Subject: Silicon carbide wafers for our 150 mm power line

We make power diodes and transistors, and we want a second source of silicon carbide wafers: 100,000 a year, at no more than EUR 450 each. On one face we grow a 4H silicon carbide device layer, which copies the crystal structure beneath it. Current then runs straight through the wafer. Some diodes leave us without back thinning, so the wafer as delivered may add at most 1.0 milliohm cm2.

Our equipment is fixed. Diameter and flat must follow SEMI M55: 150 ± 0.2 mm across, with one flat 47.5 ± 2 mm long for the aligners. Cassette slots are 151 to 153.5 mm across, and reactor pockets are 150.3 to 151.5 mm. Vacuum chucks and robot blades take the back. Both faces must be plain except within 3 mm of the edge. We need roughness (Ra) below 0.3 nm on the growth face and below 2 nm on the other, and bow below 0.04 mm.

The wafer sees hydrogen, silane and propane at up to 1,650 °C, argon at 1,700 °C under our carbon cap, fluorine and oxygen plasma, and acid and ammonia baths at up to 120 °C. Nothing may outgas or come off. In the cassette it must survive a 100 g jolt square to its faces, and its edge must not chip in normal handling.

Operators must be able to tell the two faces apart, and each wafer must be traceable to its source material.

We understand that you run a hard-materials works with sawing, grinding, ultrasonic machining, furnaces, lapping, polishing, coating and wet cleaning, and that you buy from crystal growers, powder and sintering houses, coaters and laser job shops.

## Design

**What the layer and the current ask for**

The device layer copies whatever lies under it, and that settles the material first. A sintered silicon carbide disc would be cheap and would stand the heat, but it is a mass of grains pointing every way, and a layer grown on it would be the same. The wafer has to be one crystal. I take the 4H form, since that is the stacking the layer must copy, and dope it with nitrogen so that it conducts. The parts list files it under the material class "ceramic SiC". That class alone would also admit a sintered blank, so the purchase order must say 4H n-type single crystal.

The crystal's orientation doesn't show in the shape, but it has to be ordered too. With the lattice square to the face, the surface has few atomic steps and the new layer can start in another stacking. Tilting the lattice gives it a staircase to copy. For a boule grown on its axis, a 4 degree tilt wastes a wedge of 150 × tan 4° = 10.5 mm and 8 degrees wastes 21 mm. At EUR 450 a wafer I take 4 degrees.

A coat or label would have to survive 1,700 °C, the plasmas and the baths without shedding, so I leave every surface bare crystal and cut any marking into it.

**How thick**

Two thicknesses are worth weighing: 0.5 mm, which is stiffer, and 0.35 mm, which is also the SEMI M55 size. I order the crystal at 0.015 to 0.024 ohm cm. Nitrogen uptake varies across a boule, so I size at the high end. At 0.5 mm the wafer adds 0.024 × 0.050 = 1.2 milliohm cm2, over the limit of 1.0. At 0.35 mm it adds 0.84, and at the top of a ± 0.025 mm tolerance 0.90.

The jolt stops me going much thinner. The wafer weighs 19.7 g, so at 100 g it loads itself with 19.3 N. Held at two opposite points of the rim, each half carries 9.7 N on an arm of 43 mm (75 mm less the 32 mm to the half-disc's centroid), which makes 417 N mm at the middle. The section there is 146 mm wide and 0.35 mm thick, with a modulus of 2.98 mm3, so the stress is 140 MPa. I allow 240 MPa, 60% of an estimated breaking stress of 400. At 0.2 mm the same sum gives 245 MPa before anything is cut into the face. So it is 0.35 mm.

**Rim and flat**

Diameter and flat are given. A 47.5 mm chord on a 150 mm circle lies 71.14 mm from the centre, so the wafer measures 146.14 mm from the flat to the opposite rim.

What I can choose is how the flat ends. Left alone, it meets the rim at a corner. I blend each end with a 3 mm radius, so that the edge wheel runs from rim to flat without a break. The blends leave 46.5 mm straight, 1 mm above the lower limit. A 10 mm radius would leave about 44 mm and fail.

**An edge that outlasts thinning**

A square edge puts a 90 degree corner at each face, just where a knock in a slot starts a chip. The choice is between a full round and two bevels with a small nose.

A full round of 0.175 mm radius runs out tangent to the faces at one thickness only, so it would have to be ground after thinning, when the wafer is at its weakest. Straight bevels can be ground on the thick slice. Thinning then only moves their inner ends: 0.0125 mm more or less off a face shifts the bevel's end by 0.03 mm, and the angle stays.

I use bevels at 22.5 degrees to each face and a nose of 0.1 mm radius. The profile is 0.26 mm wide and keeps 0.185 mm of thickness where the bevels meet the nose. A knock lands at mid-thickness, 0.175 mm from either face. The same profile runs along the flat and the blends, so one grooved wheel does the whole edge.

**Telling the faces apart in a clear disc**

The disc has one flat in the middle of its symmetry, so it looks the same either way up. A second flat would tell the faces apart, but you allow only one. A mark can do it, and it goes on the carbon face, the back, because the silicon face takes the layer. With both faces polished it can be seen through the crystal.

For that reason it must not be symmetrical. I use a row of ten characters, a 2 mm gap and two more, running from 5.9 mm on one side of the flat's middle to 11.7 mm on the other. With the silicon face up and the flat in front, the short group is on the right; turned over, it is on the left.

Plain ground cells would tell the faces apart just as well, but they would be alike on every wafer and trace nothing. So a laser cuts the wafer's own boule number as the long group and its slice number as the short one, in dots 0.1 mm across. They read from the back, with the flat away from you; the model shows one number as an example. Each character is 0.8 × 1.6 mm. The characters lie 1.0 to 2.6 mm from the flat, inside your 3 mm margin. They are sunk 0.02 mm, so nothing stands proud under a chuck. One character stands at the middle of the span, where 0.33 mm is left under its dots and the jolt stress rises to 140 × (0.35/0.33)² = 157 MPa.

**From boule to clean wafer**

We buy oriented boules about 160 mm across. Rim and flat are ground on the whole cylinder: one set-up brings every wafer in it to size. The edge wheel must take each slice anyway, but then has only the edge profile to form, not 5 mm or more to remove all round. This suits the price, and it asks for a single outline along the axis.

A diamond saw cuts the slices. Our present limit is 0.8 mm, which is our machine's and not the crystal's. The edge wheel follows. Grinding, lapping and polishing then take 0.225 mm off each face; unequal damage on the two sides would bow the disc. A laser job shop cuts the mark after lapping, 0.035 mm deep. Polishing removes 0.015 of that, and with it any rim that the laser throws up. From the saw to the laser, each slice keeps its own numbered place in the carriers, so that it gets the right number.

The silicon face gets a final chemical-mechanical polish for its 0.2 nm. The back stops at an optical polish of about 1 nm. That is enough for chucks and blades, and it saves a costly step.

There is nothing to assemble. After cleaning and inspection the wafer is laid in a bought box that touches only its rim.

**Against the email**

- Diameter and flat: met at the nominal sizes, 150 mm and 46.5 mm straight. The flat may sit only about 0.17 mm too far out before its length falls under 45.5 mm, and on a 149.8 mm wafer only about 0.07 mm. Whether our grinding holds that is to be tested.
- Cassette slots: met, with 0.8 mm of play for the largest wafer in the narrowest slot.
- Reactor pockets: met cold, but a 150.2 mm wafer in a 150.3 mm pocket has only 0.1 mm. Both grow about 1.1 mm when hot, and a small difference in expansion could use that up. To be tested in your tightest pocket.
- Added resistance: met by calculation, 0.90 milliohm cm2 at worst.
- Plain faces: met; the mark ends 2.6 mm from the flat.
- Roughness and bow: to be tested. I aim for 0.2 nm, 1 nm and under 0.025 mm.
- Jolt: 171 MPa under the mark on a 0.325 mm wafer, against 240. This leaves out the notch effect of the dots and any cracks that the laser starts, and the strength is an estimate. It also takes the jolt as a steady load; a sudden one can nearly double the stress, to about 340. We need the jolt's duration from you to work out the true peak before release. If that passes 240, the wafer must be thicker, but your resistance limit stops that at about 0.39 mm, where a doubled load still gives about 300. If thickness isn't enough, the jolt itself must be softened, say by a cushion under the cassette, as your cassettes are fixed. To be tested on marked wafers.
- Chipping: to be tested.
- Heat, gases and baths: the baths don't attack the crystal, and it has no coat or binder to outgas. But near 1,700 °C bare silicon carbide gives off silicon, so outgassing isn't settled for any surface outside your carbon cap. Please tell us whether the cap covers the back and rim; if not, they need covering too. Whether the laser-cut mark sheds particles is to be tested. The plasmas and hot hydrogen do etch it, as your process intends.
- Telling the faces apart: met by the mark.
- Traceability: met by the mark, which gives each wafer's own boule and slice number.
- Price: not costed. The 4 degree tilt, the outline ground once per boule and the simpler back polish serve it. The 0.8 mm slice works against it: with a 0.2 mm saw cut each wafer uses 1.0 mm of boule, where a 0.5 mm slice would use 0.7, so we get 30% fewer wafers. The laser marking, which we must buy in, adds to the price too. Boule, laser and machine costs must be added up against your EUR 450 before release.
- Volume: not shown. 100,000 wafers a year take 100 m of usable boule; whether the growers can supply that and our machines can keep up has to be worked out.

Two cautions remain. A nest made for a silicon wafer's 57.5 mm flat won't fit, because this flat lies 1.87 mm further out. And a finger pressed on the middle of a wafer held at its rim may reach the allowed stress at about 14 N, an estimate still to be tested.

design.py (build123d, millimetres) builds the pieces and their assembly, and ends with product, the parts list, where each made piece names the folder of its shop programs. Its other words: bodies: what moves as one, the first standing still; order: each copy with the way it comes from, and how far; yearly: how many are made in a year; spec: the ratings, loads, sizes and flows of such a product.

FILE: design.py
"""Silicon carbide wafer, 150 mm, 4H n-type, polished on both faces."""
from math import radians, sqrt, tan

from build123d import *


DIAMETER = 150  # SEMI M55
FLAT_LENGTH = 47.5  # SEMI M55 primary flat, along <11-20>
BLEND_RADIUS = 3  # leads the flat's ends into the rim
THICKNESS = 0.35  # SEMI M55
BEVEL_ANGLE = 22.5  # to each face
NOSE_RADIUS = 0.1  # rounds the edge between the bevels

# The identity mark is on the carbon face. Silicon face up and flat in front, its short group is on the right.
# It reads from the carbon face, with the flat away from the reader.
MARK_NUMBER = "4071825936 27"  # boule and slice: an example, as each wafer has its own
MARK_DIGITS = (  # 0 to 9 in laser dots, top row first
    ".###. ..#.. .###. .###. ...#. ##### ..##. ##### .###. .###.",
    "#...# .##.. #...# #...# ..##. #.... .#... ....# #...# #...#",
    "#...# ..#.. ....# ....# .#.#. ####. #.... ...#. #...# #...#",
    "#...# ..#.. ...#. ..##. #..#. ....# ####. ..#.. .###. .####",
    "#...# ..#.. ..#.. ....# ##### ....# #...# .#... #...# ....#",
    "#...# ..#.. .#... #...# ...#. #...# #...# .#... #...# ...#.",
    ".###. .###. ##### .###. ...#. .###. .###. .#... .###. .##..",
)
MARK_DOT = 0.1  # diameter
MARK_CELL = (0.8, 1.6)  # one character
MARK_PITCH = 1.4
MARK_DEPTH = 0.02
MARK_START = -5.5  # first cell, from the middle of the flat
MARK_INSET = 1.8  # from the flat to the cells' middles: all within the 3 mm edge exclusion

RADIUS = DIAMETER / 2
FLAT_OFFSET = sqrt(RADIUS**2 - (FLAT_LENGTH / 2) ** 2)
MARK_PLACES = [(MARK_START + k * MARK_PITCH + (column / 4 - 0.5) * (MARK_CELL[0] - MARK_DOT),
                MARK_INSET - FLAT_OFFSET + (row / 6 - 0.5) * (MARK_CELL[1] - MARK_DOT))
               for k, digit in enumerate(MARK_NUMBER) if digit != " "
               for row, line in enumerate(MARK_DIGITS)
               for column, dot in enumerate(line.split()[int(digit)]) if dot == "#"]


def nose_point(reach, slope):
    """(r, z) on the nose of an edge that lies at reach; slope is 0 on top, 90 at the tip, 180 below."""
    return Vector(reach - NOSE_RADIUS, THICKNESS / 2) + Vector(0, NOSE_RADIUS).rotate(Axis.Z, -slope)


def outline(beyond):
    """Rim, primary flat (toward -y) and their blends, so far beyond the finished edge."""
    with BuildSketch() as plan:
        Circle(RADIUS + beyond)
        split(bisect_by=Plane.XZ.offset(FLAT_OFFSET + beyond), keep=Keep.BOTTOM)
        fillet(plan.vertices().group_by(Axis.Y)[0], BLEND_RADIUS + beyond)
    return plan.face()


def make_wafer():
    """One crystal: carbon face on z = 0, silicon face up."""
    upper, tip, lower = (nose_point(RADIUS, slope) for slope in (BEVEL_ANGLE, 90, 180 - BEVEL_ANGLE))
    face_end = lower.X - lower.Y / tan(radians(BEVEL_ANGLE))
    carbon_face = outline(face_end - RADIUS)
    with BuildPart() as wafer:
        extrude(carbon_face, THICKNESS)
        # Two bevels and a round nose run all round, against chipping.
        with BuildSketch(Plane.XZ):
            with BuildLine():
                Polyline(lower, (face_end, 0), (face_end, THICKNESS), upper)
                ThreePointArc(upper, tip, lower)
            make_face()
        sweep(path=carbon_face.outer_wire())
        # The identity mark, beside the flat.
        with BuildSketch():
            with Locations(MARK_PLACES):
                Circle(MARK_DOT / 2)
        extrude(amount=MARK_DEPTH, mode=Mode.SUBTRACT)
    return wafer.part


if __name__ == "__main__":
    wafer = make_wafer()
    assembly = Compound(children=[
        Location((0, 0, 0)) * wafer,  # Wafer-1
    ])

product = {
    "name": "Silicon carbide wafer, 150 mm, 4H n-type",
    "yearly": 100000,
    "pieces": {
        "Wafer": {"folder": "wafer", "material": "ceramic SiC", "finish": "#a59a46 translucent gloss"},
    },
    "bodies": {"wafer": ["Wafer-1"]},
    "order": [{"put": ["Wafer-1"]}],
    "spec": {
        "size": [DIAMETER, round(RADIUS + FLAT_OFFSET, 2), THICKNESS],
        "grams": 19.7,
        "wafer": DIAMETER,
        # Rim and back fit 150 mm cassettes, pockets and chucks. Thickness and flat are SiC's own (SEMI M55),
        # not silicon's 0.675 and 57.5: aligners and nests that take the flat must be those for SiC.
        "mates": [["Wafer-1", "wafer 150"]],
        "wetted": ["Wafer-1"],
        # The plasmas and hot hydrogen etch or oxidise it on purpose; it withstands the baths.
        "meets": ["H2", "SiH4", "C3H8", "SF6 plasma", "O2 plasma", "H2SO4", "H2O2", "NH4OH", "HCl", "HF"],
        "range_c": [20, 1700],  # the top only in argon, under a carbon cap
    },
}
